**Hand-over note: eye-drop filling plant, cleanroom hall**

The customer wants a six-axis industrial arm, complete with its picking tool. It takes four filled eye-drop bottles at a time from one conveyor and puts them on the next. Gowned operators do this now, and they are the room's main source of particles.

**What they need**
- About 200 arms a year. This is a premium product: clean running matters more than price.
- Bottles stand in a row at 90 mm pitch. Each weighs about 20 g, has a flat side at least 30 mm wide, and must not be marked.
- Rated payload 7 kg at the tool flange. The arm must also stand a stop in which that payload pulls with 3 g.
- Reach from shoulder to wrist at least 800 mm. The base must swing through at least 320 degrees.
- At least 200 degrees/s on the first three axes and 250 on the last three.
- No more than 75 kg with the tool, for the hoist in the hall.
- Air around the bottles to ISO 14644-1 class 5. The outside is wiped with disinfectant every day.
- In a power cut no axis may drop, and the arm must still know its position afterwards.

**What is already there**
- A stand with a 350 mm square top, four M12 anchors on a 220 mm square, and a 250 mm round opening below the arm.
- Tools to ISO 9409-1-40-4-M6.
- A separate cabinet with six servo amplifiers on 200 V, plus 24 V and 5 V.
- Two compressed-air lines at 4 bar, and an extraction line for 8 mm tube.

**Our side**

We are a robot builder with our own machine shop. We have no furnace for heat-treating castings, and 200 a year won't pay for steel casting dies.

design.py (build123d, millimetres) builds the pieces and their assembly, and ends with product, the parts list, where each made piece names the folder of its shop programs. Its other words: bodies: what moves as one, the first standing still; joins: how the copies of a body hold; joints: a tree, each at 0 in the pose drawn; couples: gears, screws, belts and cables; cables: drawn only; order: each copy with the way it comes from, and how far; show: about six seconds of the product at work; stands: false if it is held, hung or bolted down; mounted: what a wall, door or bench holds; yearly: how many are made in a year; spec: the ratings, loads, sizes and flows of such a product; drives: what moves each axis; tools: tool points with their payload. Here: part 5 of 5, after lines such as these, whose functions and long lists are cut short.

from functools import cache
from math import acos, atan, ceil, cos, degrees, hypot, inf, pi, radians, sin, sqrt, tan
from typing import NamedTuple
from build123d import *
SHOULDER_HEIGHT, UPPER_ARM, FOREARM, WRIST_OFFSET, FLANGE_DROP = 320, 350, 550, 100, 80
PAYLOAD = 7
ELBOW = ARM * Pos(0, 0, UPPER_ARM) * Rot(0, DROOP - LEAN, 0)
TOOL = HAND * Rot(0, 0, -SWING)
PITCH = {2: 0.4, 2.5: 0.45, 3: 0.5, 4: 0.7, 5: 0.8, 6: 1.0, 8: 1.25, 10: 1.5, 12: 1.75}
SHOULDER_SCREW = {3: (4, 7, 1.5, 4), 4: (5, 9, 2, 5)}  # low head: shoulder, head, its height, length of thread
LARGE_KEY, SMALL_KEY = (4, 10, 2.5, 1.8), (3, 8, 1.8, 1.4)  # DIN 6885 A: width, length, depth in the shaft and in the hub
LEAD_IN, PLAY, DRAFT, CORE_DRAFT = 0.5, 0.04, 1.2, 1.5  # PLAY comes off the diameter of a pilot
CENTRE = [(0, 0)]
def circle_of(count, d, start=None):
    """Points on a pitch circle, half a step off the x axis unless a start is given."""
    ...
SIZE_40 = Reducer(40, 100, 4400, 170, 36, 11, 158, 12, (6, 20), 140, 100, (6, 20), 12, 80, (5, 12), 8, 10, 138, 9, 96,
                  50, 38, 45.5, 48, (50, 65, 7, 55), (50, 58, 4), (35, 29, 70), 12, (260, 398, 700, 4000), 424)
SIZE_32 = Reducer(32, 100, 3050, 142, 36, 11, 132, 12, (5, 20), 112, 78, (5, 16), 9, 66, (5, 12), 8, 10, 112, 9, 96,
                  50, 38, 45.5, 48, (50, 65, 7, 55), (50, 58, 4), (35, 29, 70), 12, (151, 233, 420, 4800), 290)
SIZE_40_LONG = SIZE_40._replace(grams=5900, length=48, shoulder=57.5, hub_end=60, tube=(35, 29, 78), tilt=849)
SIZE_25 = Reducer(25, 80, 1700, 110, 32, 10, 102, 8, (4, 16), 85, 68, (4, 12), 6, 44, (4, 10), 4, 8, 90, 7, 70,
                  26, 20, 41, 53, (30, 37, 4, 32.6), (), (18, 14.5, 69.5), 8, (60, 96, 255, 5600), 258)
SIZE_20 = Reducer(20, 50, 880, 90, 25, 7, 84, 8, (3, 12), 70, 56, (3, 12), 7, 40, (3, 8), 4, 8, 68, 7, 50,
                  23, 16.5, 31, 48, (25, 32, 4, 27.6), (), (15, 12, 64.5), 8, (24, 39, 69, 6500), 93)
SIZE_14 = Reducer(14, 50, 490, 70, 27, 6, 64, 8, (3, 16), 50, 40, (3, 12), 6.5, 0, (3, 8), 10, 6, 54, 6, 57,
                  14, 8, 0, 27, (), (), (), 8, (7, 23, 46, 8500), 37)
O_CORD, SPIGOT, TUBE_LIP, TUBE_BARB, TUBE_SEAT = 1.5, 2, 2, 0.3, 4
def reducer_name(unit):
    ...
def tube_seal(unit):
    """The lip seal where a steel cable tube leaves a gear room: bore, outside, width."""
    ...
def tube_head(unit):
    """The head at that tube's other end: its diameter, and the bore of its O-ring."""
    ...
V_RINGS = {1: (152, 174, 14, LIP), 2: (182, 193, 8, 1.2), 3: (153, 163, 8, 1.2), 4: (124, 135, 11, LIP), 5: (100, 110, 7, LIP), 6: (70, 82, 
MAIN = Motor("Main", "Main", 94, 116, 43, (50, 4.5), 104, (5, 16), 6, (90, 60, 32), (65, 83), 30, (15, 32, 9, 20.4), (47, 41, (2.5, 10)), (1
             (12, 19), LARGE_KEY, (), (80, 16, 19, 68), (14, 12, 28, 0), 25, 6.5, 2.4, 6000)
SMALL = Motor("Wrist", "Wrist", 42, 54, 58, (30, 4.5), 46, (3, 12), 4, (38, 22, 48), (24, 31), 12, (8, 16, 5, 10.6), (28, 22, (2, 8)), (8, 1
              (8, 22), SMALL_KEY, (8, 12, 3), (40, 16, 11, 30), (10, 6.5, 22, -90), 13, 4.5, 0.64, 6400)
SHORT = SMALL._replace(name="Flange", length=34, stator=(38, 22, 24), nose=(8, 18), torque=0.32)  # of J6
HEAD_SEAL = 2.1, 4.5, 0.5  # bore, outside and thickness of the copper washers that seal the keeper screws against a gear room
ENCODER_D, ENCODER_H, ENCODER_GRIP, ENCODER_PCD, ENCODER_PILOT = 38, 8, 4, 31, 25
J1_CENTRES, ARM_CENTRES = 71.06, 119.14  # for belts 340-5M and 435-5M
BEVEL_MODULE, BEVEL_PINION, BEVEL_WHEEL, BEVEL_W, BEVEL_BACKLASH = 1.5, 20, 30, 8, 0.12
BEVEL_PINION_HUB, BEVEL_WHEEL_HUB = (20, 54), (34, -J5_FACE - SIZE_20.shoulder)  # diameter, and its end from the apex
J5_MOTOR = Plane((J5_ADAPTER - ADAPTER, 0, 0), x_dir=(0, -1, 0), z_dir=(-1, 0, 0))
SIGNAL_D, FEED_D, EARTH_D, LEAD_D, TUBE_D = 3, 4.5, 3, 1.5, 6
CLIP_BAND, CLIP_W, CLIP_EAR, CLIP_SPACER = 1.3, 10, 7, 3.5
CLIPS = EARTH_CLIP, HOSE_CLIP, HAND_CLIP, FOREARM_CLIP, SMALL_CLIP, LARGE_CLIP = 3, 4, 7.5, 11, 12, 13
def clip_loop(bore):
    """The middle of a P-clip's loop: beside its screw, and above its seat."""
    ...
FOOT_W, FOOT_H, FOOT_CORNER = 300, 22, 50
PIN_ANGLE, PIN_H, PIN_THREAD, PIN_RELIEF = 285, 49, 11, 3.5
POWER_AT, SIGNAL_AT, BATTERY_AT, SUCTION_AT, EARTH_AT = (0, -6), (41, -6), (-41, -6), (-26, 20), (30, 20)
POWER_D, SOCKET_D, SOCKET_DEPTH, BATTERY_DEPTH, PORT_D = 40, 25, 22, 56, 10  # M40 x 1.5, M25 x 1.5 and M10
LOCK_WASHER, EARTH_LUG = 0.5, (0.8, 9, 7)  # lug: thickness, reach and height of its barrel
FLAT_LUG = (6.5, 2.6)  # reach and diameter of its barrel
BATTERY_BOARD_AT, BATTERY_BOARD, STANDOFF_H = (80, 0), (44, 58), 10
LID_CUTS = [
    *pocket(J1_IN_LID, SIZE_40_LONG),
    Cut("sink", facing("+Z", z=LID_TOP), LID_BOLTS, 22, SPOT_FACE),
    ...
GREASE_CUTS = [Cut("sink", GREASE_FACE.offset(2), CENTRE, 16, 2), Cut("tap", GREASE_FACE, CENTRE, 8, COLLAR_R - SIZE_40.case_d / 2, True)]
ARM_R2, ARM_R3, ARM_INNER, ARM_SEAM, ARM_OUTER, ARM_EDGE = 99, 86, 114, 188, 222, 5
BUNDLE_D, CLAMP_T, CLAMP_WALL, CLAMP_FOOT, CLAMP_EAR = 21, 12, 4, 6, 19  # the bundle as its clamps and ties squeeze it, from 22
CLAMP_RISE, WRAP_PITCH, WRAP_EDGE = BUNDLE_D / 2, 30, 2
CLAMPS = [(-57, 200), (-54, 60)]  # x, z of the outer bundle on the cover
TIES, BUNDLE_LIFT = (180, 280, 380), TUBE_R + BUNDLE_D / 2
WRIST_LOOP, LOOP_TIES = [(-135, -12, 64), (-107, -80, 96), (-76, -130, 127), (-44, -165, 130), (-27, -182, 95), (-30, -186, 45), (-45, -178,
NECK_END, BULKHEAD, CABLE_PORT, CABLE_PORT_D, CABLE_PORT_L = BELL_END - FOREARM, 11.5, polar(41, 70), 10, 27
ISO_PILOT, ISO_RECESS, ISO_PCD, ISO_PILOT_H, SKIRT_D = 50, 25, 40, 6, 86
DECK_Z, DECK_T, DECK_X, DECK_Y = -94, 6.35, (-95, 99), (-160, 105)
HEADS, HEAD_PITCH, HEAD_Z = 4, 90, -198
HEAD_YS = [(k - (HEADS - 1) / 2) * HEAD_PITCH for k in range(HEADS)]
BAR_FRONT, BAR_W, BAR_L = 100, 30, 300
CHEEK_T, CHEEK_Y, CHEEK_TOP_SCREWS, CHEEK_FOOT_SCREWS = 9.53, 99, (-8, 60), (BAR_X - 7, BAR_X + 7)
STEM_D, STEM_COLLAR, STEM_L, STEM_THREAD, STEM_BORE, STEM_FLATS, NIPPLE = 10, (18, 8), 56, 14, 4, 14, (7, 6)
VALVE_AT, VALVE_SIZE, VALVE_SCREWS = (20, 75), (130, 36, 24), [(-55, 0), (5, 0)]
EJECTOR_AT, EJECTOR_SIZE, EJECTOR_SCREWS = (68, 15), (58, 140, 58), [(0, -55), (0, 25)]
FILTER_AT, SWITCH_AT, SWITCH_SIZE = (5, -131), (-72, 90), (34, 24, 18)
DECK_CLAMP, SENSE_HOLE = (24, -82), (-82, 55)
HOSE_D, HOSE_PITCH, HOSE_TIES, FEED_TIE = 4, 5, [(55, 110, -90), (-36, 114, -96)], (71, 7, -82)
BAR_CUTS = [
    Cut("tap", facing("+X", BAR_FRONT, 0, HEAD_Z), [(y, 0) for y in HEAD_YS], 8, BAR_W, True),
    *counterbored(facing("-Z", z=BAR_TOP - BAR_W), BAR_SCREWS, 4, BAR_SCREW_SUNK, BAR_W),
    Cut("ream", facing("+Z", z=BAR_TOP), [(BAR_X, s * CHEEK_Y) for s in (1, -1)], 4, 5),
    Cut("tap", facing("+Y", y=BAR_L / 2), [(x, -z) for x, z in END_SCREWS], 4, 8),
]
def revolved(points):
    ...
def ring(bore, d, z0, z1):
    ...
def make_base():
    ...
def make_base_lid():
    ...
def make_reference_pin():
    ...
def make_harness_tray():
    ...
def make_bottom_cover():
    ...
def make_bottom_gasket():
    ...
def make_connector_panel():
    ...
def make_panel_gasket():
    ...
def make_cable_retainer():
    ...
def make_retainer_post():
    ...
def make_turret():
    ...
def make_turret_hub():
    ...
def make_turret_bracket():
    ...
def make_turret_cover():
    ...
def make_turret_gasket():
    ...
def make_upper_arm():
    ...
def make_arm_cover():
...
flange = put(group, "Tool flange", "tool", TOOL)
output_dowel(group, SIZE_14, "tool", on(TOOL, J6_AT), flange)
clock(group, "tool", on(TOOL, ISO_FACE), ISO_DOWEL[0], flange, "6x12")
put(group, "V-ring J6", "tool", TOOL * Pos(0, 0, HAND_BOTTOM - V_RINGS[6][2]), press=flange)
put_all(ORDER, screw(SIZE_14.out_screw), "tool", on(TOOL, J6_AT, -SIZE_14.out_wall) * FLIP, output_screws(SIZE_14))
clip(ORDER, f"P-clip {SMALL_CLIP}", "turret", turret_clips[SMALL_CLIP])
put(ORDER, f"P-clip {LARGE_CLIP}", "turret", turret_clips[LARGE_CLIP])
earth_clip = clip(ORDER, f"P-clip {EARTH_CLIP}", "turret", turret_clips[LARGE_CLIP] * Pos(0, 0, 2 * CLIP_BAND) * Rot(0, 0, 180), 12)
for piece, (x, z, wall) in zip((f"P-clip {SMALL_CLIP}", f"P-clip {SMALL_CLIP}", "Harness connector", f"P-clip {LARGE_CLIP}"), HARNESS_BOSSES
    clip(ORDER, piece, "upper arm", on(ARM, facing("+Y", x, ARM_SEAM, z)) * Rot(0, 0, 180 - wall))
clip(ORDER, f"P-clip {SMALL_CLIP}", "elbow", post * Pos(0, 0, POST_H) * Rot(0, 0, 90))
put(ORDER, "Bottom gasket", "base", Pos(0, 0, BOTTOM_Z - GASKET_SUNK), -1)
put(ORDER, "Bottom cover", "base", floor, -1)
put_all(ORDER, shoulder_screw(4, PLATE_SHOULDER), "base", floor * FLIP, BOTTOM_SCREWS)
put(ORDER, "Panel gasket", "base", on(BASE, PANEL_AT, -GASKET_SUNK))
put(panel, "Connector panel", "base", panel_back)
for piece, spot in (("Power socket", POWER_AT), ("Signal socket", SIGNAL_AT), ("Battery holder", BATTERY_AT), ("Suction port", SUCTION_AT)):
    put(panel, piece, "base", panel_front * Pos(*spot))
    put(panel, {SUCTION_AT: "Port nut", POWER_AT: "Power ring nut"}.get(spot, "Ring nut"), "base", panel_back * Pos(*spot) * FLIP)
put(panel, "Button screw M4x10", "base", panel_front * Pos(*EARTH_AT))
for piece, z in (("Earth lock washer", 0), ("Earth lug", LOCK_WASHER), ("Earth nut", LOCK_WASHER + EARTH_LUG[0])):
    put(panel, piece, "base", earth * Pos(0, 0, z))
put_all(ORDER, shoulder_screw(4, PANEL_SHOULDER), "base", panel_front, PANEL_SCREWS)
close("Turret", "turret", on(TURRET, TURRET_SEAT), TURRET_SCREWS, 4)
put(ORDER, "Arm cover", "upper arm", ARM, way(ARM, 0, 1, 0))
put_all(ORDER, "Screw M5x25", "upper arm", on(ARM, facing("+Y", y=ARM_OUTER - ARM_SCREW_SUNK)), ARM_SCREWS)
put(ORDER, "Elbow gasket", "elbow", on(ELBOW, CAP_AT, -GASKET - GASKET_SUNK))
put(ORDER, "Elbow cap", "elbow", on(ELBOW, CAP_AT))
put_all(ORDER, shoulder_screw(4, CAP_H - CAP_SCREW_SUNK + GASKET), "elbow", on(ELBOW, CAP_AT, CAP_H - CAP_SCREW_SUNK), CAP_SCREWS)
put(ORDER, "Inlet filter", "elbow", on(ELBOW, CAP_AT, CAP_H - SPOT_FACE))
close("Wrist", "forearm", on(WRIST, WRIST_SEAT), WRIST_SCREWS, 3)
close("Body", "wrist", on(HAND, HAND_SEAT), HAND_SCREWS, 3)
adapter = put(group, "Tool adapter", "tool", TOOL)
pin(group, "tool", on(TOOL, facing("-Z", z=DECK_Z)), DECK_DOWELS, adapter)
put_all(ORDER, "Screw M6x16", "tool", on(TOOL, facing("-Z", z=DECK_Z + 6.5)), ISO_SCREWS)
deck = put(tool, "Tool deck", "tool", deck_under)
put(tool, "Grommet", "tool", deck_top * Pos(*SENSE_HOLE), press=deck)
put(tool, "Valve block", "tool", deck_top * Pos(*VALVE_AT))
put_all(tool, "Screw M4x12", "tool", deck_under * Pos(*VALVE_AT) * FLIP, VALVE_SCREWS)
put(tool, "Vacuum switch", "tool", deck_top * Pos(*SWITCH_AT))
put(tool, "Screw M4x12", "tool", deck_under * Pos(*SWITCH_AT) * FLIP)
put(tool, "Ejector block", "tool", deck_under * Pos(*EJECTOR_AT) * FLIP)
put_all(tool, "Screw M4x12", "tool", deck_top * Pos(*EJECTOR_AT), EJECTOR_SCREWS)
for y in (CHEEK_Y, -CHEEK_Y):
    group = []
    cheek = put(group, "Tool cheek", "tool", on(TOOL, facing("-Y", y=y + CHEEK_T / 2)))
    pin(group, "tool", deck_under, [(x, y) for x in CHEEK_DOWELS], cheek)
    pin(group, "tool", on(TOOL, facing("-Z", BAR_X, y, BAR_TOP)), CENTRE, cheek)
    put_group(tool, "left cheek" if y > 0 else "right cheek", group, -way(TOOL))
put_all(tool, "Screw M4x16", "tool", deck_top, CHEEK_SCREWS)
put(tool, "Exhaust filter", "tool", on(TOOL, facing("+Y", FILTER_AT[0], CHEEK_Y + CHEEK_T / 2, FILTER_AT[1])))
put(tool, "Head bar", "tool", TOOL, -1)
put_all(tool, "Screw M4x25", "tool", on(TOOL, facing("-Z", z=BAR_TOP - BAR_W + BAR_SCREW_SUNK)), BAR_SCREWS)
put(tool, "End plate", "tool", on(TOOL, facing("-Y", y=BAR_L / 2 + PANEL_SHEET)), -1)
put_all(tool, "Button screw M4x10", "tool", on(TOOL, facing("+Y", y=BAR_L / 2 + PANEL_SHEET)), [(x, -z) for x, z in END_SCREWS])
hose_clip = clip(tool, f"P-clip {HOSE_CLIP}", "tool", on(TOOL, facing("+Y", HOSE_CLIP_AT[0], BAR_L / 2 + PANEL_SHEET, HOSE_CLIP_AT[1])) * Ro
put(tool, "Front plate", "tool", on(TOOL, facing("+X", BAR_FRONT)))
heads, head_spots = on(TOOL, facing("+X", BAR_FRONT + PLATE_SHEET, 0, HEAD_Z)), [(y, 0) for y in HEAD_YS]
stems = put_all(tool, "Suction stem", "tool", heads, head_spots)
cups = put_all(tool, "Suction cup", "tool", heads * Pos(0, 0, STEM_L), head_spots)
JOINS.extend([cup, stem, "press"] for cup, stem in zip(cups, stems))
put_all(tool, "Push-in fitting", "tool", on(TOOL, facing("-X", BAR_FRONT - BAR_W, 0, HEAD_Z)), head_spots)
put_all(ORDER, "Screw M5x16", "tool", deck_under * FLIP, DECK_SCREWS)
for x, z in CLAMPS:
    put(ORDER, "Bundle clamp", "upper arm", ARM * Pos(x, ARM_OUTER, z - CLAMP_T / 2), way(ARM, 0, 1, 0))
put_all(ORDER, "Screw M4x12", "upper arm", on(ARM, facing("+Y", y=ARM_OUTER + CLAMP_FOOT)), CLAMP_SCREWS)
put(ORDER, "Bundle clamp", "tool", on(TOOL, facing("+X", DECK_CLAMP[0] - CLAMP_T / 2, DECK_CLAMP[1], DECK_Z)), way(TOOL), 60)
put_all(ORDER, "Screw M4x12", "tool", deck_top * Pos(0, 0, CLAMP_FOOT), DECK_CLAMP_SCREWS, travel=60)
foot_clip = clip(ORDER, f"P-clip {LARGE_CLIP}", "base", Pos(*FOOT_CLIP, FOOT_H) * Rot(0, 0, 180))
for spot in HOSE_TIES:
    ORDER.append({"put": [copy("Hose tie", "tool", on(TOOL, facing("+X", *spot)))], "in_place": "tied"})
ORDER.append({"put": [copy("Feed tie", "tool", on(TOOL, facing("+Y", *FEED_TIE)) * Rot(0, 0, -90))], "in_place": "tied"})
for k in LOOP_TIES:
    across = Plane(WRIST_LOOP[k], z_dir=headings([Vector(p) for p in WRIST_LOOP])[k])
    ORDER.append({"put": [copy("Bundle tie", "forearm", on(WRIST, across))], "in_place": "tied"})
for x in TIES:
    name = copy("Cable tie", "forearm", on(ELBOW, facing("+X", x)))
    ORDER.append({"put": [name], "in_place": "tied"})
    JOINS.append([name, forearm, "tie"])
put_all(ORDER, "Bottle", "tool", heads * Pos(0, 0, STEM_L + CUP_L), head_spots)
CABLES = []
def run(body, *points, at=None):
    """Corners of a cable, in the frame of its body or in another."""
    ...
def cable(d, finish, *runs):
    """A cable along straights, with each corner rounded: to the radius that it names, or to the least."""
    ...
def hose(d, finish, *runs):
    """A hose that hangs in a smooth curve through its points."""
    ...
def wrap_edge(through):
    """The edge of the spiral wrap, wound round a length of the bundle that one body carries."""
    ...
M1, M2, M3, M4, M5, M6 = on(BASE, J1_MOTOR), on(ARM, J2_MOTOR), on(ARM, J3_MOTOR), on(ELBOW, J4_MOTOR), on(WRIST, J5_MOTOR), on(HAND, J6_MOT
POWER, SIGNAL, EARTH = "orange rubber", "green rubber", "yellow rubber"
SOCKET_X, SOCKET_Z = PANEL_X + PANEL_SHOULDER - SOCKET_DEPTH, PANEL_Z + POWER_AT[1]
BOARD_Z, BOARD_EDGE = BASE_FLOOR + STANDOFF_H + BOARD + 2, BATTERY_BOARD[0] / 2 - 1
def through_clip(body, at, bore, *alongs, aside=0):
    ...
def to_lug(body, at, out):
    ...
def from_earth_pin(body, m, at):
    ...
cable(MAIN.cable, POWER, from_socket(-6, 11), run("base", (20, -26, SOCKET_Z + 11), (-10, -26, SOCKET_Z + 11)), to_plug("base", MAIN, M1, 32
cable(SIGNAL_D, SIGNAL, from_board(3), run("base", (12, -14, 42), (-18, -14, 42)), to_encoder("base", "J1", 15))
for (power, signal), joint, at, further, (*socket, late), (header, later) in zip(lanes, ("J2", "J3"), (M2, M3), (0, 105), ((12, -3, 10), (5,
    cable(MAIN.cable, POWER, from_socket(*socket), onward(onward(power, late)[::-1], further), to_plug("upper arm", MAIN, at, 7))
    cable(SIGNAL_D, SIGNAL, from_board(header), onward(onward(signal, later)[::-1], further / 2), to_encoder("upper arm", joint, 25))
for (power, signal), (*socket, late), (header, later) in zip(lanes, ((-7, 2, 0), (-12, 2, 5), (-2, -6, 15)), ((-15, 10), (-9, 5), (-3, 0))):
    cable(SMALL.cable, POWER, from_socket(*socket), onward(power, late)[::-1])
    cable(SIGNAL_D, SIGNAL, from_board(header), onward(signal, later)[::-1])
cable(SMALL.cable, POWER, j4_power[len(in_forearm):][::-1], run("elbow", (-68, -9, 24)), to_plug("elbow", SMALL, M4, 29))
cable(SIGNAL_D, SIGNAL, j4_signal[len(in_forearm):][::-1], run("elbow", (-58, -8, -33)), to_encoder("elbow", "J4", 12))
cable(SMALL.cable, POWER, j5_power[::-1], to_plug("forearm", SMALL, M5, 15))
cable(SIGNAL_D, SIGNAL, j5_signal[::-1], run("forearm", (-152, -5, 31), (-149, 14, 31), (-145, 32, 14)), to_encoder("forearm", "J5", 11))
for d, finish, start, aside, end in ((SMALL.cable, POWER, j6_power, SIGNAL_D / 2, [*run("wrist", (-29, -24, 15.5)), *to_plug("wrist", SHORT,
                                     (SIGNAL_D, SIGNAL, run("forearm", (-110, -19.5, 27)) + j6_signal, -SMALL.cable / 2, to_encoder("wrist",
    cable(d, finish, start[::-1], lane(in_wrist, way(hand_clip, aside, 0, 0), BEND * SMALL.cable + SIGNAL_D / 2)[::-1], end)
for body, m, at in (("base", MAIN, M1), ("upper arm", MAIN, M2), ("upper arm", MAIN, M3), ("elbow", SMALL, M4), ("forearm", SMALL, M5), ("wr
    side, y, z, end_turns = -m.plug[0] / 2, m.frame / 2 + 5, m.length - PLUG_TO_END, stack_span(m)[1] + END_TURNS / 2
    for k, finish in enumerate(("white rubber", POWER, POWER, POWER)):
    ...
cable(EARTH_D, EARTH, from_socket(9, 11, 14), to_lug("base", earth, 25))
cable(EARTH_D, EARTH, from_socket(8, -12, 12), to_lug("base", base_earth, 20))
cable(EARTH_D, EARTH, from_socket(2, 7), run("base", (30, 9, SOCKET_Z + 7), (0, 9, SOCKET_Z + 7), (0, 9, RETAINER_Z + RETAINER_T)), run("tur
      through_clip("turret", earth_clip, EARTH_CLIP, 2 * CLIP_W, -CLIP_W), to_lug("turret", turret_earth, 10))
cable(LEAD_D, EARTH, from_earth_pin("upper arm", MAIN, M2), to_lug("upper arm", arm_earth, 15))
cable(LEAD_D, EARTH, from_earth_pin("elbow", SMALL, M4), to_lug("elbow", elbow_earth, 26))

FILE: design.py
cable(LEAD_D, EARTH, from_earth_pin("forearm", SMALL, M5), run("forearm", *[(FLAT_LUG[0] + out, 0, LOCK_WASHER + FLAT_LUG[1] / 2) for out in (6, 0)], at=wrist_earth))
cable(LEAD_D, EARTH, from_earth_pin("wrist", SHORT, M6), run("wrist", (27, -26, -19.5), (27, 20.5, 11)), to_lug("wrist", hand_earth, 5))

# The battery board's feeds
cable(FEED_D, SIGNAL, run("base", (SOCKET_X, SIGNAL_AT[0], SOCKET_Z), (108, SIGNAL_AT[0], SOCKET_Z), (121, 0, BOARD_Z), (BATTERY_BOARD_AT[0] + BOARD_EDGE, 0, BOARD_Z)))
cable(LEAD_D, "red rubber", run("base", (SOCKET_X + SOCKET_DEPTH - BATTERY_DEPTH, BATTERY_AT[0], SOCKET_Z),
                                *[(BATTERY_BOARD_AT[0], y, z) for y, z in ((BATTERY_AT[0], SOCKET_Z), (BATTERY_AT[0], BOARD_Z), (1 - BATTERY_BOARD[1] / 2, BOARD_Z))]))

# The joints' ranges are the bare arm's. At the wrist this bundle has slack only for the line's own moves, to which the controller is then limited
WRAP, PALE = "white plastic", "#c9d2dc plastic"
bundle_y, (tool_x, tool_y), tool_z = ARM_OUTER + CLAMP_RISE, DECK_CLAMP, DECK_Z + CLAMP_RISE
mouth_x, mouth_z = CLAMPS[1][0], CLAMPS[1][1] - 20
wrapped = hose(BUNDLE_D, WRAP, run("upper arm", (mouth_x, bundle_y, mouth_z), *[(x, bundle_y, z + s * CLAMP_T / 2) for x, z in CLAMPS[::-1] for s in (-1, 1)], (-66, bundle_y + 2, 300)),
     run("elbow", (-62, bundle_y + 3, 35), (-25, bundle_y + 3, 64), (10, bundle_y + 3, 35), (46, bundle_y + 5, -16), (92, 222, -36), (94, 186, -55), (92, 148, -59), (102, 114, -32), (109, 82, 4), (119, 49, 47), (137, 12, 62)),
     run("forearm", *[(x + more, 0, BUNDLE_LIFT) for x in TIES for more in (0, 5)], at=ELBOW),
     run("forearm", *WRIST_LOOP),
     run("tool", (-30, -85, -62), (tool_x - 8, tool_y, tool_z), (tool_x - 4, tool_y, tool_z), (tool_x + 10, tool_y, tool_z)))
for length in (wrapped[2:4], wrapped[4:6], *([stop for stop in wrapped if stop[0] == body] for body in ("elbow", "forearm"))):
    wrap_edge(length)
reach, high = clip_loop(LARGE_CLIP)
for a, b in circle_of(3, LARGE_CLIP - TUBE_D, 90):
    hose(TUBE_D, PALE, run("upper arm", (mouth_x + b, bundle_y + a, mouth_z), (-30 + 1.5 * b, bundle_y + 2 + a, -20)), run("base", (62 - b, -226 - 2 * a, 224), (42 - b, -200 - 2 * a, 146 + b), (0, -176 - 2 * a, 94 + b), (-66, -165 - a, 62 + b)),
         run("base", (-125, -162 - a, 36 + b), (-190 - a, -130 - a, 10 + b), (-216 - a, -60, 8 + b), (-216 - a, 10, 8 + b), (-186, 42 + a, 17 + b), (-157 + a, 10, 28 + b)),  # slack for J1
         run("base", *[(reach - a, along, high + b) for along in (-3 * CLIP_W, -CLIP_W, 0, CLIP_W)], (reach - a, 32 + b, b - 2), (reach - a, 40 + b, 3 - FOOT_H), at=foot_clip))
valve_z, valve_front, valve_side = DECK_Z + VALVE_SIZE[2] / 2, VALVE_AT[0] + VALVE_SIZE[0] / 2, VALVE_SIZE[1] / 2
fitting_x, ejector_x, switch_side = BAR_FRONT - BAR_W - 12, EJECTOR_AT[0] - EJECTOR_SIZE[0] / 2, SWITCH_SIZE[1] / 2
hose(5, PALE, run("forearm", (-35, -168, 118), (-75, -134, 14)), run("tool", (-76, -20, -55), (-72, 45, -85), (SWITCH_AT[0], SWITCH_AT[1] - switch_side, -85)))
for s in (1, -1):
    hose(9, WRAP, run("tool", (tool_x + 10, tool_y - 5 * s, tool_z), (54 + 4 * s, tool_y + 10 - 4 * s, -84), (66 + 5 * s, -30, -84), (FEED_TIE[0] + 5.5 * s, *FEED_TIE[1:]), (70 + 6 * s, VALVE_AT[1] - valve_side, valve_z)))
for k, finish in ((1, "black rubber"), (0, "yellow plastic"), (-1, "#b5452c plastic")):
    to_switch = [(SWITCH_AT[0] + 10, 116, -82), (SWITCH_AT[0], SWITCH_AT[1] + switch_side, -80)]
    to_ejectors = [(-74, 108, -108 + 5 * k), (-66, 70, -114 + 5 * k), (-20, 22, -114 + 5 * k), (20, 17, -114 + 6 * k), (ejector_x, 17, -114 + 6 * k)]
    front_tie, rear_tie = ([(x + more, y, z) for more in (4, -4)] for x, y, z in HOSE_TIES)
    along_deck = [(valve_front, VALVE_AT[1], valve_z), (118, 84, -84), (112, 106, -86), *front_tie, (-10, 112, -97), *rear_tie]
    hose(HOSE_D, finish, run("tool", *[(x, y, z + HOSE_PITCH * k) for x, y, z in along_deck], *(to_switch if k > 0 else to_ejectors)))
for k, y in enumerate(HEAD_YS[:-1]):
    hose(4, "clear", run("tool", (fitting_x, y, HEAD_Z), (35, y, HEAD_Z), (12, 30 * k - 45, -178), (14, 30 * k - 32, -145), (ejector_x, 30 * k - 32, -135)))
hose(4, "clear", run("tool", (fitting_x, HEAD_YS[-1], HEAD_Z), (38, 134, -210), (44, 130, -238), (62, 133, -257), (72, 147, -255), (62, 156, -232)), through_clip("tool", hose_clip, HOSE_CLIP, -CLIP_W, 0, CLIP_W),
     run("tool", (16, 156, -158), (6, 145, -122), (-16, 128, -112), (-34, 100, -122), (-22, 66, -135), (15, 58, -135), (ejector_x, 58, -135)))
cable(4, "clear", run("tool", (SENSE_HOLE[0], SWITCH_AT[1] - switch_side, -82), (*SENSE_HOLE, -82), (*SENSE_HOLE, -116), (-20, -17, -116), (ejector_x, -17, -116)))
cable(TUBE_D, "clear", run("tool", (ejector_x, 73, FILTER_AT[1]), (FILTER_AT[0], 73, FILTER_AT[1]), (FILTER_AT[0], CHEEK_Y, FILTER_AT[1])))


def threads(cuts):
    return [{"male": False, "d": c.d, "pitch": PITCH[c.d], "from": listed(c.face.from_local_coords((x, y, 0))), "to": listed(c.face.from_local_coords((x, y, -c.depth)))} for c in cuts if c.kind == "tap" for x, y in c.spots]


def thread(d, pitch, to, male=True, start=0):
    return [{"male": male, "d": d, "pitch": pitch, "from": [0, 0, start], "to": [0, 0, to]}]


def ring_grams(bore, d, width, density):
    return round(pi / 4 * (d**2 - bore**2) * width * density / 1000, 1)


def bought(name, finish, material, grams, **more):
    return {"bought": name, "finish": finish, "material": material, "grams": grams, **more}


# The castings are A356-T6: solution treated at 540 C, quenched in warm water and aged at 155 C before the first cut; listed as plain A356
CAST, BAR, STAINLESS, WHITE = "aluminium A356", "aluminium 6061-T6", "stainless steel 304", "white paint"
MADE = {
    (CAST, WHITE): ["Base", "Base lid", "Turret", "Upper arm", "Arm cover", "Elbow", "Elbow cap", "Forearm", "Wrist housing", "Wrist body"],
    (BAR, "aluminium"): ["Turret hub", "Forearm hub", "Motor plate", "Main end shield", "Wrist end shield", "Motor adapter", "Gear case", "Motor pulley", "Reducer pulley", "Retainer post", "Tool adapter", "Tool deck", "Tool cheek", "Head bar"],
    (BAR, "black anodised aluminium"): ["Main motor housing", "Wrist motor housing", "Flange motor housing"],
    ("aluminium 5052-H32", WHITE): ["Turret cover", "Body cover"],
    ("aluminium 5052-H32", "#6e666c paint"): ["Wrist cover"],
    (STAINLESS, "stainless steel"): ["Bottom cover", "Harness tray", "Harness bracket", "Turret bracket", "Roll cable tube", "Wrist cable tube", "Main bearing keeper", "Wrist bearing keeper", "Connector panel", "Reference pin", "Tool flange", "Front plate", "End plate", "Suction stem"],
    ("alloy steel 42CrMo4", "steel"): ["Main motor shaft", "Wrist motor shaft", "Flange motor shaft", "Roll pinion", "Roll gear"],
    ("acetal (POM)", "white plastic"): ["Base cable tube", "Main cable tube", "Cable retainer", "Bundle clamp"],
    ("foam", "grey rubber"): ["Bottom gasket", "Panel gasket", "Turret gasket", "Elbow gasket", "Wrist gasket", "Body gasket"],
    ("FR4", "green plastic"): ["Battery board"],
}
PIECES = {name: {"folder": name.lower().replace(" ", "_"), "material": material, "finish": finish} for (material, finish), names in MADE.items() for name in names}
PIECES["Base lid"]["threads"], PIECES["Reference pin"]["threads"] = threads(LID_CUTS + GREASE_CUTS), thread(8, PITCH[8], -PIN_THREAD)
PIECES["Head bar"]["threads"], PIECES["Suction stem"]["threads"] = threads(BAR_CUTS), thread(8, PITCH[8], -STEM_THREAD)
for u in (SIZE_40_LONG, SIZE_40, SIZE_32, SIZE_25, SIZE_20, SIZE_14):
    name, unit = reducer_name(u), f"strain wave reducer size {u.size}, {u.ratio}:1, greased unit with cross-roller bearing for {u.tilt} N m"
    unit += ", hollow input shaft on two ball bearings" * bool(u.tube) + " and two lip seals" * bool(u.lip_seal)
    PIECES[f"{name} flexspline case"] = bought(unit, "blackened steel", "steel", round(0.35 * u.grams))
    PIECES[f"{name} output ring"] = bought(unit, "steel", "steel", round(0.47 * u.grams), threads=threads(output_cuts(u)))
    PIECES[f"{name} wave generator"] = bought(unit, "steel", "steel", round((0.15 if u.tube else 0.12) * u.grams), threads=threads(hub_cuts(u)))
    if u.tube:
        PIECES[f"{name} input bearing outer ring"] = bought(unit, "steel", "steel", ring_grams(u.bearing[3], *u.bearing[1:3], 6.5))
        PIECES[f"{name} input bearing inner ring"] = bought(unit, "steel", "steel", ring_grams(u.bearing[0], u.bearing[3], u.bearing[2], 7.8))
    if u.lip_seal:
        PIECES[f"{name} input seal"] = bought(unit, "#5a3428 rubber", "rubber FKM", ring_grams(*u.lip_seal, 2.5))
    PIECES[f"Oil seal {u.out_d}"] = bought(f"rotary shaft seal {u.out_d} x {u.case_d} x {u.seal} FKM", "#5a3428 rubber", "rubber FKM", round(u.out_d * u.seal / 16))
    PIECES[f"O-ring {u.o_ring}"] = {"bought": f"ORING {u.o_ring}x{O_CORD}"}
for _, bore in (tube_head(SIZE_20), tube_head(SIZE_25)):
    PIECES[f"O-ring {bore}"] = {"bought": f"ORING {bore}x{O_CORD}"}
for size in (SMALL.seal, tube_seal(SIZE_20), tube_seal(SIZE_25)):
    PIECES[f"Shaft seal {size[0]}"] = bought("rotary shaft seal {} x {} x {} FKM".format(*size), "#5a3428 rubber", "rubber FKM", ring_grams(*size, 2.5))
for width, length, _, _ in (LARGE_KEY, SMALL_KEY):
    PIECES[f"Key {width}"] = bought(f"parallel key DIN 6885 A {width} x {width} x {length}", "steel", "steel", round(width**2 * length / 140, 1))
for m, watts, grams in ((MAIN, 750, (760, 390)), (SMALL, 200, (260, 79)), (SHORT, 100, (125, 36))):
    motor_kit = f"frameless servo motor {m.stator[0]} x {m.stator[2]}, 200 V {watts} W {m.torque} N m, {m.rpm} rpm at most, with thermistor"
    PIECES[f"{m.name} stator"], PIECES[f"{m.name} rotor"] = bought(motor_kit, "copper", "steel", grams[0]), bought(motor_kit, "blackened steel", "steel", grams[1])
for m, holding, amps, grams in ((MAIN, "15 W 2.5 N m", 15, (450, 36, 14, 12)), (SMALL, "6 W 0.35 N m", 6, (110, 6, 4, 5))):
    brake_kit = f"spring-applied brake {m.brake[0]} x {m.brake[1]} with counter plate, floating disc and encoder pilot, 24 V {holding}"
    PIECES[f"{m.name} brake"], PIECES[f"{m.name} brake disc"] = bought(brake_kit, "zinc steel", "steel", grams[0], threads=threads(brake_cuts(m))), bought(brake_kit, "blackened steel", "steel", grams[1])
    PIECES[f"{m.name} brake hub"] = bought(brake_kit, "steel", "steel", grams[2])
    PIECES[f"{m.name} motor plug"] = bought(f"keyed 6-pole socket with angle plug for {m.cable} mm cable, 250 V {amps} A", "black plastic", "PBT-GF30 V0", grams[3])
    PIECES[f"{m.name} wave washer"] = bought(f"bearing preload wave washer for a {m.rear[1]} bore, 1.6 free", "blackened steel", "spring steel", 0.3, flexible=True)
encoder_kit = f"inductive absolute multi-turn kit encoder {ENCODER_D} x {ENCODER_H}, 19 bit, 5 V 0.4 W, 115 C, with thermistor input and battery-backed turn counter"
PIECES["Encoder"], PIECES["Encoder rotor"] = bought(encoder_kit, "aluminium", "aluminium", 16), bought(encoder_kit, "stainless steel", "stainless steel", 5)
for bore in CLIPS:
    PIECES[f"P-clip {bore}"] = bought(f"nylon P-clip cable clamp {bore} for M4", "white plastic", "PA6", 1.5)
for joint, (bore, d, width, _) in V_RINGS.items():
    PIECES[f"V-ring J{joint}"] = bought(f"V-ring face seal {bore} x {d} x {width} FKM, cut to size", "black rubber", "rubber FKM", round(bore * (d - bore) * width / 450))

for name in PLACES:
    kind, _, size = name.rpartition(" ")
    standard = {"Screw": "ISO4762", "Button screw": "ISO7380", "Countersunk screw": "ISO10642", "Set screw": "ISO4026", "Washer": "ISO7089", "Dowel": "ISO2338"}.get(kind)
    if standard or name.startswith("Bearing"):
        PIECES[name] = {"bought": f"{standard} {size}" if standard else f"BEARING {name.split()[1]}"}
    if name.startswith(("Bearing 6002", "Bearing 688")):  # a motor's front bearing is tight on both rings, and needs the wider play
        PIECES[name] = {"bought": f"shielded ball bearing {name.split()[1]} C3", "finish": "steel", "material": "steel"}
    if kind in ("Screw", "Button screw", "Countersunk screw", "Washer"):
        PIECES[name]["finish"] = "nickel" if kind == "Screw" else "stainless steel"  # cap screws are of class 10.9
    if kind == "Diamond dowel":
        d, length = map(int, size.split("x"))
        PIECES[name] = bought(f"hardened and ground diamond dowel pin {d} x {length}, press-fit shank p6, head {d - PLAY:g} g6", "steel", "steel", ring_grams(0, d, length, 6))
    if kind == "Shoulder screw":
        d, grip = int(size[1]), float(size[3:])
        shoulder, _, _, length = SHOULDER_SCREW[d]
        PIECES[name] = {"bought": f"low-head socket shoulder screw, shoulder {shoulder} x {grip:g}, thread M{d}", "finish": "stainless steel", "material": "stainless steel", "threads": thread(d, PITCH[d], -grip - length, start=-grip)}
PIECES |= {
    "Grease plug": {"bought": "ISO4762 M8x10", "finish": "stainless steel"},
    "Sealing washer": bought("sealing washer DIN 7603 A 8 x 14 x 1", "aluminium", "aluminium", 0.3),
    "Head sealing washer": bought("soft copper sealing washer {} x {} x {}".format(*HEAD_SEAL), "copper", "copper", 0.06),
    "Access plug": {"bought": "ISO4026 M5x6", "finish": "stainless steel"},
    "Filler plug": {"bought": "ISO4026 M5x6", "finish": "stainless steel"},
    "Blanking plug": {"bought": "ISO4026 M8x8", "finish": "stainless steel"},
    "Standoff": {"bought": f"STANDOFF M3x{STANDOFF_H}", "finish": "stainless steel"},  # the hardened kind, for stainless sheet
    "Harness connector": bought("keyed latching wire-to-wire connector with mounting ear, 18 poles 250 V 5 A and 18 screened signal poles", "black plastic", "PBT-GF30 V0", 18),
    "Grommet": bought(f"split rubber grommet for a {CABLE_PORT_D} hole", "black rubber", "rubber NBR", 1),
    "Clip spacer": bought(f"nylon spacer 4.3 x 8 x {CLIP_SPACER}", "white plastic", "PA6", 0.2),
    "Base belt": bought("toothed belt HTD 340-5M-9, high-torque build for 300 N of pull", "black rubber", "rubber CR", 12),
    "Arm belt": bought("toothed belt HTD 435-5M-9, high-torque build for 300 N of pull", "black rubber", "rubber CR", 15),
    "Bevel pinion": bought("hardened and ground zerol bevel gear, module 1.5, 20 teeth, finish-bored with keyway", "steel", "steel", 85),
    "Bevel wheel": bought("hardened and ground zerol bevel gear, module 1.5, 30 teeth, finish-bored with keyway", "steel", "steel", 100),
    "Power socket": bought("sealed keyed feed-through socket M40 with inner plug, 37 poles, 250 V 13 A", "nickel", "aluminium", 110, threads=thread(POWER_D, 1.5, -11)),
    "Signal socket": bought("sealed keyed feed-through socket M25 with inner plug, 19 poles, 30 V 2 A", "nickel", "brass", 60, threads=thread(SOCKET_D, 1.5, -11)),
    "Battery holder": bought("sealed panel battery holder M25 with 3.6 V lithium AA cell", "black plastic", "PA6", 45, threads=thread(SOCKET_D, 1.5, -11)),
    "Ring nut": bought("slotted ring nut M25 x 1.5", "nickel", "brass", 10, threads=thread(SOCKET_D, 1.5, 5, False)),
    "Power ring nut": bought("slotted ring nut M40 x 1.5", "nickel", "brass", 17, threads=thread(POWER_D, 1.5, 5, False)),
    "Suction port": bought("bulkhead push-in fitting M10 for 8 mm tube", "nickel", "brass", 18, threads=thread(PORT_D, PITCH[PORT_D], -12)),
    "Earth lock washer": bought("serrated lock washer DIN 6798 A M4", "stainless steel", "stainless steel", 0.14),
    "Earth lug": bought("angled crimp ring lug M4 for 1.5 mm2", "nickel", "copper", 1),
    "Motor earth washer": bought("serrated lock washer DIN 6798 A M3", "stainless steel", "stainless steel", 0.08),
    "Motor earth lug": bought("crimp ring lug M3 for 1 mm2", "nickel", "copper", 0.3),
    "Earth nut": {"bought": "ISO4032 M4"},
    "Port nut": {"bought": "ISO4035 M10"},
    "Inlet filter": bought("flush sintered breather plug M10", "stainless steel", "stainless steel", 8, threads=thread(PORT_D, PITCH[PORT_D], -9)),
    "Exhaust filter": bought("cleanroom exhaust filter M10 with a port for 6 mm tube", "stainless steel", "stainless steel", 60, threads=thread(PORT_D, PITCH[PORT_D], -9)),
    "Push-in fitting": bought("push-in fitting M8 for 4 mm tube", "nickel", "brass", 9, threads=thread(8, PITCH[8], -9)),
    "Valve block": bought("manifold of two double solenoid valves and a spare station, 24 V 3 W", "black plastic", "PBT-GF30", 240, threads=threads(block_cuts(VALVE_SCREWS))),
    "Ejector block": bought("manifold of four vacuum ejectors with blow-off, sensing and exhaust ports", "black plastic", "PBT-GF30", 380, threads=threads(block_cuts(EJECTOR_SCREWS))),
    "Vacuum switch": bought("vacuum sensor 24 V with loop-through terminals", "dark grey plastic", "PBT-GF30", 30, threads=threads(block_cuts(CENTRE))),
    "Suction cup": bought("bellows suction cup 20, silicone", "#d8d8d4 rubber", "silicone", 2),
    "Cable tie": bought("pair of cable ties 4.8 x 200", "white plastic", "PA6", 2),
    "Bundle tie": bought("cable tie 3.6 x 140", "white plastic", "PA6", 0.5),
    "Feed tie": bought("cable tie 3.6 x 140, black", "black plastic", "PA6", 0.5),
    "Hose tie": bought("cable tie 3.6 x 100", "black plastic", "PA6", 0.4),
    "Bottle": bought("eye-drop bottle", "clear", "PET", 20, prop=True),
}


def copies(name, shape):
    return [at * shape for at in PLACES[name]]


if __name__ == "__main__":
    assembly = Compound(children=[
        *copies("Base", make_base()),  # Base
        *copies("Base lid", make_base_lid()),  # Base lid
        *copies("Turret", make_turret()),  # Turret
        *copies("Upper arm", make_upper_arm()),  # Upper arm
        *copies("Arm cover", make_arm_cover()),  # Arm cover
        *copies("Elbow", make_elbow()),  # Elbow
        *copies("Elbow cap", make_elbow_cap()),  # Elbow cap
        *copies("Forearm", make_forearm()),  # Forearm
        *copies("Wrist housing", make_wrist_housing()),  # Wrist housing
        *copies("Wrist body", make_wrist_body()),  # Wrist body
        *copies("Turret hub", make_turret_hub()),  # Turret hub
        *copies("Forearm hub", make_forearm_hub()),  # Forearm hub
        *copies("Main end shield", make_main_end_shield()),  # Main end shield
        *copies("Wrist end shield", make_wrist_end_shield()),  # Wrist end shield
        *copies("Motor adapter", make_motor_adapter()),  # Motor adapter
        *copies("Gear case", make_gear_case()),  # Gear case
        *copies("Motor pulley", make_motor_pulley()),  # Motor pulley
        *copies("Reducer pulley", make_reducer_pulley()),  # Reducer pulley
        *copies("Retainer post", make_retainer_post()),  # Retainer post
        *copies("Tool adapter", make_tool_adapter()),  # Tool adapter
        *copies("Tool deck", make_tool_deck()),  # Tool deck
        *copies("Tool cheek", make_tool_cheek()),  # Tool cheek
        *copies("Head bar", make_head_bar()),  # Head bar
        *copies("Main motor housing", make_main_motor_housing()),  # Main motor housing
        *copies("Wrist motor housing", make_wrist_motor_housing()),  # Wrist motor housing
        *copies("Flange motor housing", make_flange_motor_housing()),  # Flange motor housing
        *copies("Turret cover", make_turret_cover()),  # Turret cover
        *copies("Body cover", make_body_cover()),  # Body cover
        *copies("Wrist cover", make_wrist_cover()),  # Wrist cover
        *copies("Bottom cover", make_bottom_cover()),  # Bottom cover
        *copies("Harness tray", make_harness_tray()),  # Harness tray
        *copies("Harness bracket", make_harness_bracket()),  # Harness bracket
        *copies("Turret bracket", make_turret_bracket()),  # Turret bracket
        *copies("Main bearing keeper", make_main_bearing_keeper()),  # Main bearing keeper
        *copies("Wrist bearing keeper", make_wrist_bearing_keeper()),  # Wrist bearing keeper
        *copies("Connector panel", make_connector_panel()),  # Connector panel
        *copies("Reference pin", make_reference_pin()),  # Reference pin
        *copies("Tool flange", make_tool_flange()),  # Tool flange
        *copies("Front plate", make_front_plate()),  # Front plate
        *copies("End plate", make_end_plate()),  # End plate
        *copies("Suction stem", make_suction_stem()),  # Suction stem
        *copies("Main motor shaft", make_main_motor_shaft()),  # Main motor shaft
        *copies("Wrist motor shaft", make_wrist_motor_shaft()),  # Wrist motor shaft
        *copies("Flange motor shaft", make_flange_motor_shaft()),  # Flange motor shaft
        *copies("Roll pinion", make_roll_pinion()),  # Roll pinion
        *copies("Roll gear", make_roll_gear()),  # Roll gear
        *copies("Motor plate", make_motor_plate()),  # Motor plate
        *copies("Base cable tube", make_base_cable_tube()),  # Base cable tube
        *copies("Main cable tube", make_main_cable_tube()),  # Main cable tube
        *copies("Roll cable tube", make_roll_cable_tube()),  # Roll cable tube
        *copies("Wrist cable tube", make_wrist_cable_tube()),  # Wrist cable tube
        *copies("Cable retainer", make_cable_retainer()),  # Cable retainer
        *copies("Bundle clamp", make_bundle_clamp()),  # Bundle clamp
        *copies("Bottom gasket", make_bottom_gasket()),  # Bottom gasket
        *copies("Panel gasket", make_panel_gasket()),  # Panel gasket
        *copies("Turret gasket", make_turret_gasket()),  # Turret gasket
        *copies("Elbow gasket", make_elbow_gasket()),  # Elbow gasket
        *copies("Wrist gasket", make_wrist_gasket()),  # Wrist gasket
        *copies("Body gasket", make_body_gasket()),  # Body gasket
        *copies("Battery board", make_battery_board()),  # Battery board
        *copies("Reducer 40 long flexspline case", make_reducer_case(SIZE_40_LONG)),  # Reducer 40 long flexspline case
        *copies("Reducer 40 long output ring", make_reducer_output(SIZE_40_LONG)),  # Reducer 40 long output ring
        *copies("Reducer 40 long wave generator", make_wave_generator(SIZE_40_LONG)),  # Reducer 40 long wave generator
        *copies("Reducer 40 long input bearing outer ring", make_bearing_outer(SIZE_40_LONG.bearing)),  # Reducer 40 long input bearing outer ring
        *copies("Reducer 40 long input bearing inner ring", make_bearing_inner(SIZE_40_LONG.bearing)),  # Reducer 40 long input bearing inner ring
        *copies("Reducer 40 long input seal", make_lip_seal(SIZE_40_LONG.lip_seal)),  # Reducer 40 long input seal
        *copies("Reducer 40 flexspline case", make_reducer_case(SIZE_40)),  # Reducer 40 flexspline case
        *copies("Reducer 40 output ring", make_reducer_output(SIZE_40)),  # Reducer 40 output ring
        *copies("Reducer 40 wave generator", make_wave_generator(SIZE_40)),  # Reducer 40 wave generator
        *copies("Reducer 40 input bearing outer ring", make_bearing_outer(SIZE_40.bearing)),  # Reducer 40 input bearing outer ring
        *copies("Reducer 40 input bearing inner ring", make_bearing_inner(SIZE_40.bearing)),  # Reducer 40 input bearing inner ring
        *copies("Reducer 40 input seal", make_lip_seal(SIZE_40.lip_seal)),  # Reducer 40 input seal
        *copies("Oil seal 140", make_oil_seal(SIZE_40)),  # Oil seal 140
        *copies("O-ring 138", make_o_ring(SIZE_40.o_ring)),  # O-ring 138
        *copies("Reducer 32 flexspline case", make_reducer_case(SIZE_32)),  # Reducer 32 flexspline case
        *copies("Reducer 32 output ring", make_reducer_output(SIZE_32)),  # Reducer 32 output ring
        *copies("Reducer 32 wave generator", make_wave_generator(SIZE_32)),  # Reducer 32 wave generator
        *copies("Reducer 32 input bearing outer ring", make_bearing_outer(SIZE_32.bearing)),  # Reducer 32 input bearing outer ring
        *copies("Reducer 32 input bearing inner ring", make_bearing_inner(SIZE_32.bearing)),  # Reducer 32 input bearing inner ring
        *copies("Reducer 32 input seal", make_lip_seal(SIZE_32.lip_seal)),  # Reducer 32 input seal
        *copies("Oil seal 112", make_oil_seal(SIZE_32)),  # Oil seal 112
        *copies("O-ring 112", make_o_ring(SIZE_32.o_ring)),  # O-ring 112
        *copies("Reducer 25 flexspline case", make_reducer_case(SIZE_25)),  # Reducer 25 flexspline case
        *copies("Reducer 25 output ring", make_reducer_output(SIZE_25)),  # Reducer 25 output ring
        *copies("Reducer 25 wave generator", make_wave_generator(SIZE_25)),  # Reducer 25 wave generator
        *copies("Reducer 25 input bearing outer ring", make_bearing_outer(SIZE_25.bearing)),  # Reducer 25 input bearing outer ring
        *copies("Reducer 25 input bearing inner ring", make_bearing_inner(SIZE_25.bearing)),  # Reducer 25 input bearing inner ring
        *copies("Oil seal 85", make_oil_seal(SIZE_25)),  # Oil seal 85
        *copies("O-ring 90", make_o_ring(SIZE_25.o_ring)),  # O-ring 90
        *copies("O-ring 21.5", make_o_ring(tube_head(SIZE_25)[1])),  # O-ring 21.5
        *copies("Reducer 20 flexspline case", make_reducer_case(SIZE_20)),  # Reducer 20 flexspline case
        *copies("Reducer 20 output ring", make_reducer_output(SIZE_20)),  # Reducer 20 output ring
        *copies("Reducer 20 wave generator", make_wave_generator(SIZE_20)),  # Reducer 20 wave generator
        *copies("Reducer 20 input bearing outer ring", make_bearing_outer(SIZE_20.bearing)),  # Reducer 20 input bearing outer ring
        *copies("Reducer 20 input bearing inner ring", make_bearing_inner(SIZE_20.bearing)),  # Reducer 20 input bearing inner ring
        *copies("Oil seal 70", make_oil_seal(SIZE_20)),  # Oil seal 70
        *copies("O-ring 68", make_o_ring(SIZE_20.o_ring)),  # O-ring 68
        *copies("O-ring 18.5", make_o_ring(tube_head(SIZE_20)[1])),  # O-ring 18.5
        *copies("Reducer 14 flexspline case", make_reducer_case(SIZE_14)),  # Reducer 14 flexspline case
        *copies("Reducer 14 output ring", make_reducer_output(SIZE_14)),  # Reducer 14 output ring
        *copies("Reducer 14 wave generator", make_wave_generator(SIZE_14)),  # Reducer 14 wave generator
        *copies("Oil seal 50", make_oil_seal(SIZE_14)),  # Oil seal 50
        *copies("O-ring 54", make_o_ring(SIZE_14.o_ring)),  # O-ring 54
        *copies("Main stator", make_stator(MAIN)),  # Main stator
        *copies("Main rotor", make_rotor(MAIN)),  # Main rotor
        *copies("Main brake", make_brake(MAIN)),  # Main brake
        *copies("Main brake disc", make_brake_disc(MAIN)),  # Main brake disc
        *copies("Main brake hub", make_brake_hub(MAIN)),  # Main brake hub
        *copies("Main motor plug", make_motor_plug(MAIN)),  # Main motor plug
        *copies("Main wave washer", make_wave_washer(MAIN)),  # Main wave washer
        *copies("Wrist stator", make_stator(SMALL)),  # Wrist stator
        *copies("Wrist rotor", make_rotor(SMALL)),  # Wrist rotor
        *copies("Wrist brake", make_brake(SMALL)),  # Wrist brake
        *copies("Wrist brake disc", make_brake_disc(SMALL)),  # Wrist brake disc
        *copies("Wrist brake hub", make_brake_hub(SMALL)),  # Wrist brake hub
        *copies("Wrist motor plug", make_motor_plug(SMALL)),  # Wrist motor plug
        *copies("Wrist wave washer", make_wave_washer(SMALL)),  # Wrist wave washer
        *copies("Flange stator", make_stator(SHORT)),  # Flange stator
        *copies("Flange rotor", make_rotor(SHORT)),  # Flange rotor
        *copies("Encoder", make_encoder()),  # Encoder
        *copies("Encoder rotor", make_encoder_rotor()),  # Encoder rotor
        *copies("Shaft seal 8", make_lip_seal(SMALL.seal)),  # Shaft seal 8

        *copies("Shaft seal 15", make_lip_seal(tube_seal(SIZE_20))),  # Shaft seal 15
        *copies("Shaft seal 18", make_lip_seal(tube_seal(SIZE_25))),  # Shaft seal 18
        *copies("Key 4", make_key(LARGE_KEY)),  # Key 4
        *copies("Key 3", make_key(SMALL_KEY)),  # Key 3
        *copies("P-clip 3", make_p_clip(EARTH_CLIP)),  # P-clip 3
        *copies("P-clip 4", make_p_clip(HOSE_CLIP)),  # P-clip 4
        *copies("P-clip 7.5", make_p_clip(HAND_CLIP)),  # P-clip 7.5
        *copies("P-clip 11", make_p_clip(FOREARM_CLIP)),  # P-clip 11
        *copies("P-clip 12", make_p_clip(SMALL_CLIP)),  # P-clip 12
        *copies("P-clip 13", make_p_clip(LARGE_CLIP)),  # P-clip 13
        *copies("V-ring J1", make_v_ring(1)),  # V-ring J1
        *copies("V-ring J2", make_v_ring(2)),  # V-ring J2
        *copies("V-ring J3", make_v_ring(3)),  # V-ring J3
        *copies("V-ring J4", make_v_ring(4)),  # V-ring J4
        *copies("V-ring J5", make_v_ring(5)),  # V-ring J5
        *copies("V-ring J6", make_v_ring(6)),  # V-ring J6
        *copies("Dowel 6x12", make_pin(6, 12)),  # Dowel 6x12
        *copies("Diamond dowel 6x12", make_diamond_pin(6, 12)),  # Diamond dowel 6x12
        *copies("Washer M10", revolved(ring(10.5, 20, 0, 2))),  # Washer M10
        *copies("Screw M10x35", make_cap_screw(10, 35)),  # Screw M10x35
        *copies("Diamond dowel 5x12", make_diamond_pin(5, 12)),  # Diamond dowel 5x12
        *copies("Screw M6x20", make_cap_screw(6, 20)),  # Screw M6x20
        *copies("Screw M4x16", make_cap_screw(4, 16)),  # Screw M4x16
        *copies("Bearing 6002 outer ring", make_bearing_outer(MAIN.front)),  # Bearing 6002 outer ring
        *copies("Bearing 6002 inner ring", make_bearing_inner(MAIN.front)),  # Bearing 6002 inner ring
        *copies("Bearing 6901 outer ring", make_bearing_outer(MAIN.rear)),  # Bearing 6901 outer ring
        *copies("Bearing 6901 inner ring", make_bearing_inner(MAIN.rear)),  # Bearing 6901 inner ring
        *copies("Screw M5x16", make_cap_screw(5, 16)),  # Screw M5x16
        *copies("Screw M3x12", make_cap_screw(3, 12)),  # Screw M3x12
        *copies("Screw M2.5x8", make_cap_screw(2.5, 8)),  # Screw M2.5x8
        *copies("Screw M2x5", make_cap_screw(2, 5)),  # Screw M2x5
        *copies("Screw M2x8", make_cap_screw(2, 8)),  # Screw M2x8
        *copies("Screw M2.5x10", make_cap_screw(2.5, 10)),  # Screw M2.5x10
        *copies("Screw M5x25", make_cap_screw(5, 25)),  # Screw M5x25
        *copies("Screw M8x25", make_cap_screw(8, 25)),  # Screw M8x25
        *copies("Button screw M3x6", make_button_screw(3, 6)),  # Button screw M3x6
        *copies("Button screw M3x8", make_button_screw(3, 8)),  # Button screw M3x8
        *copies("Countersunk screw M5x12", make_countersunk_screw(5, 12)),  # Countersunk screw M5x12
        *copies("Countersunk screw M5x16", make_countersunk_screw(5, 16)),  # Countersunk screw M5x16
        *copies("Set screw M4x16", make_set_screw(4, 16)),  # Set screw M4x16
        *copies("Set screw M3x12", make_set_screw(3, 12)),  # Set screw M3x12
        *copies("Washer M5", revolved(ring(5.3, 10, 0, 1))),  # Washer M5
        *copies("Screw M4x12", make_cap_screw(4, 12)),  # Screw M4x12
        *copies("Screw M4x8", make_cap_screw(4, 8)),  # Screw M4x8
        *copies("Screw M5x20", make_cap_screw(5, 20)),  # Screw M5x20
        *copies("Dowel 4x10", make_pin(4, 10)),  # Dowel 4x10
        *copies("Diamond dowel 4x10", make_diamond_pin(4, 10)),  # Diamond dowel 4x10
        *copies("Bearing 688 outer ring", make_bearing_outer(SMALL.front)),  # Bearing 688 outer ring
        *copies("Bearing 688 inner ring", make_bearing_inner(SMALL.front)),  # Bearing 688 inner ring
        *copies("Screw M3x10", make_cap_screw(3, 10)),  # Screw M3x10
        *copies("Screw M4x30", make_cap_screw(4, 30)),  # Screw M4x30
        *copies("Diamond dowel 3x8", make_diamond_pin(3, 8)),  # Diamond dowel 3x8
        *copies("Screw M3x8", make_cap_screw(3, 8)),  # Screw M3x8
        *copies("Screw M3x16", make_cap_screw(3, 16)),  # Screw M3x16
        *copies("Button screw M4x10", make_button_screw(4, 10)),  # Button screw M4x10
        *copies("Shoulder screw M4x3", make_shoulder_screw(4, 3)),  # Shoulder screw M4x3
        *copies("Shoulder screw M4x4", make_shoulder_screw(4, 4)),  # Shoulder screw M4x4
        *copies("Shoulder screw M4x2.5", make_shoulder_screw(4, 2.5)),  # Shoulder screw M4x2.5
        *copies("Shoulder screw M4x12", make_shoulder_screw(4, 12)),  # Shoulder screw M4x12
        *copies("Shoulder screw M3x2.5", make_shoulder_screw(3, 2.5)),  # Shoulder screw M3x2.5
        *copies("Screw M6x16", make_cap_screw(6, 16)),  # Screw M6x16
        *copies("Screw M4x25", make_cap_screw(4, 25)),  # Screw M4x25
        *copies("Grease plug", make_cap_screw(8, 10)),  # Grease plug
        *copies("Sealing washer", revolved(ring(8.2, 14, 0, 1))),  # Sealing washer
        *copies("Head sealing washer", revolved(ring(*HEAD_SEAL[:2], 0, HEAD_SEAL[2]))),  # Head sealing washer
        *copies("Access plug", make_set_screw(5, 6)),  # Access plug
        *copies("Filler plug", make_set_screw(5, 6)),  # Filler plug
        *copies("Blanking plug", make_set_screw(8, 8)),  # Blanking plug
        *copies("Clip spacer", revolved(ring(4.3, 8, 0, CLIP_SPACER))),  # Clip spacer
        *copies("Standoff", revolved(ring(3, 4.2, 0, STANDOFF_H))),  # Standoff
        *copies("Harness connector", make_harness_connector()),  # Harness connector
        *copies("Grommet", make_grommet()),  # Grommet
        *copies("Base belt", make_belt(J1_CENTRES)),  # Base belt
        *copies("Arm belt", make_belt(ARM_CENTRES)),  # Arm belt
        *copies("Bevel pinion", make_bevel_gear(BEVEL_PINION, BEVEL_WHEEL, SMALL.nose[0], BEVEL_PINION_HUB, 0, -J5_MOTOR.origin.X - SMALL.nose[1])),  # Bevel pinion
        *copies("Bevel wheel", make_bevel_gear(BEVEL_WHEEL, BEVEL_PINION, SIZE_20.hub_d, BEVEL_WHEEL_HUB, 180 / BEVEL_WHEEL)),  # Bevel wheel
        *copies("Power socket", make_bulkhead(POWER_D, SOCKET_DEPTH, 18, 37)),  # Power socket
        *copies("Signal socket", make_bulkhead(SOCKET_D, SOCKET_DEPTH, 18, 19)),  # Signal socket
        *copies("Battery holder", make_bulkhead(SOCKET_D, BATTERY_DEPTH, 12)),  # Battery holder
        *copies("Ring nut", make_ring_nut(SOCKET_D)),  # Ring nut
        *copies("Power ring nut", make_ring_nut(POWER_D)),  # Power ring nut
        *copies("Suction port", make_fitting(PORT_D, 12, 15, 15, 12, 6)),  # Suction port
        *copies("Earth lock washer", revolved(ring(4.3, 8, 0, LOCK_WASHER))),  # Earth lock washer
        *copies("Earth lug", make_earth_lug()),  # Earth lug
        *copies("Motor earth washer", revolved(ring(3.2, 6, 0, LOCK_WASHER))),  # Motor earth washer
        *copies("Motor earth lug", make_flat_lug()),  # Motor earth lug
        *copies("Earth nut", make_nut(4, 7, 3.2)),  # Earth nut
        *copies("Port nut", make_nut(PORT_D, 16, 5)),  # Port nut
        *copies("Inlet filter", make_inlet_filter()),  # Inlet filter
        *copies("Exhaust filter", make_fitting(PORT_D, 9, 24, 44, 16, TUBE_D)),  # Exhaust filter
        *copies("Push-in fitting", make_fitting(8, 9, 12, 12, 9, 4.2)),  # Push-in fitting
        *copies("Valve block", make_air_block(VALVE_SIZE, VALVE_SCREWS, 3)),  # Valve block
        *copies("Ejector block", make_air_block(EJECTOR_SIZE, EJECTOR_SCREWS, HEADS)),  # Ejector block
        *copies("Vacuum switch", make_air_block(SWITCH_SIZE, CENTRE, 1)),  # Vacuum switch
        *copies("Suction cup", make_suction_cup()),  # Suction cup
        *copies("Cable tie", make_cable_tie()),  # Cable tie
        *copies("Bundle tie", make_bundle_tie()),  # Bundle tie
        *copies("Feed tie", make_bundle_tie()),  # Feed tie
        *copies("Hose tie", make_hose_tie()),  # Hose tie
        *copies("Bottle", make_bottle()),  # Bottle
    ])

product = {
    "name": "Six-axis cleanroom picking arm",
    "yearly": 200,
    "pieces": PIECES,
    "bodies": BODIES,
    "joins": JOINS,
    "joints": JOINTS,
    "couples": COUPLES,
    "drives": DRIVES,
    "tools": [{"on": flange, "at": listed(point(TOOL, 0, 0, -FLANGE_DROP)), "payload_kg": PAYLOAD}],
    "cables": CABLES,
    "order": ORDER,
    "stands": False,
    "mounted": [base],
    "spec": {
        "grams": 60000,
        "mates": [[flange, f"PCD {ISO_PCD}"]],
        "loads": [{"on": flange, "newtons": round(3 * 9.81 * PAYLOAD), "way": [0, 0, -1]}],  # for strength: the payload in a stop at 3 g
        "flows": [{"of": "air", "bar": 0.6, "in": listed(point(heads, y, 0, STEM_L)), "out": listed(point(heads, y, 0, -BAR_W - 10)), "bore": 3} for y in HEAD_YS],
    },
    "show": [
        {"move": {"J2": -14, "J3": -6, "J5": 20}, "seconds": 0.7},
        {"move": {"J1": -155, "J6": 65}, "seconds": 1.3},
        {"move": {"J2": 8, "J3": 6, "J5": -14}, "seconds": 0.7},
        {"move": {"J2": -22, "J3": -4, "J5": 26}, "seconds": 0.7},
        {"move": {"J1": 26, "J4": 35, "J5": -35, "J6": -40}, "seconds": 1.6},
        {"move": {"J1": 0, "J2": 0, "J3": 0, "J4": 0, "J5": 0, "J6": 0}, "seconds": 1.1},
    ],
}
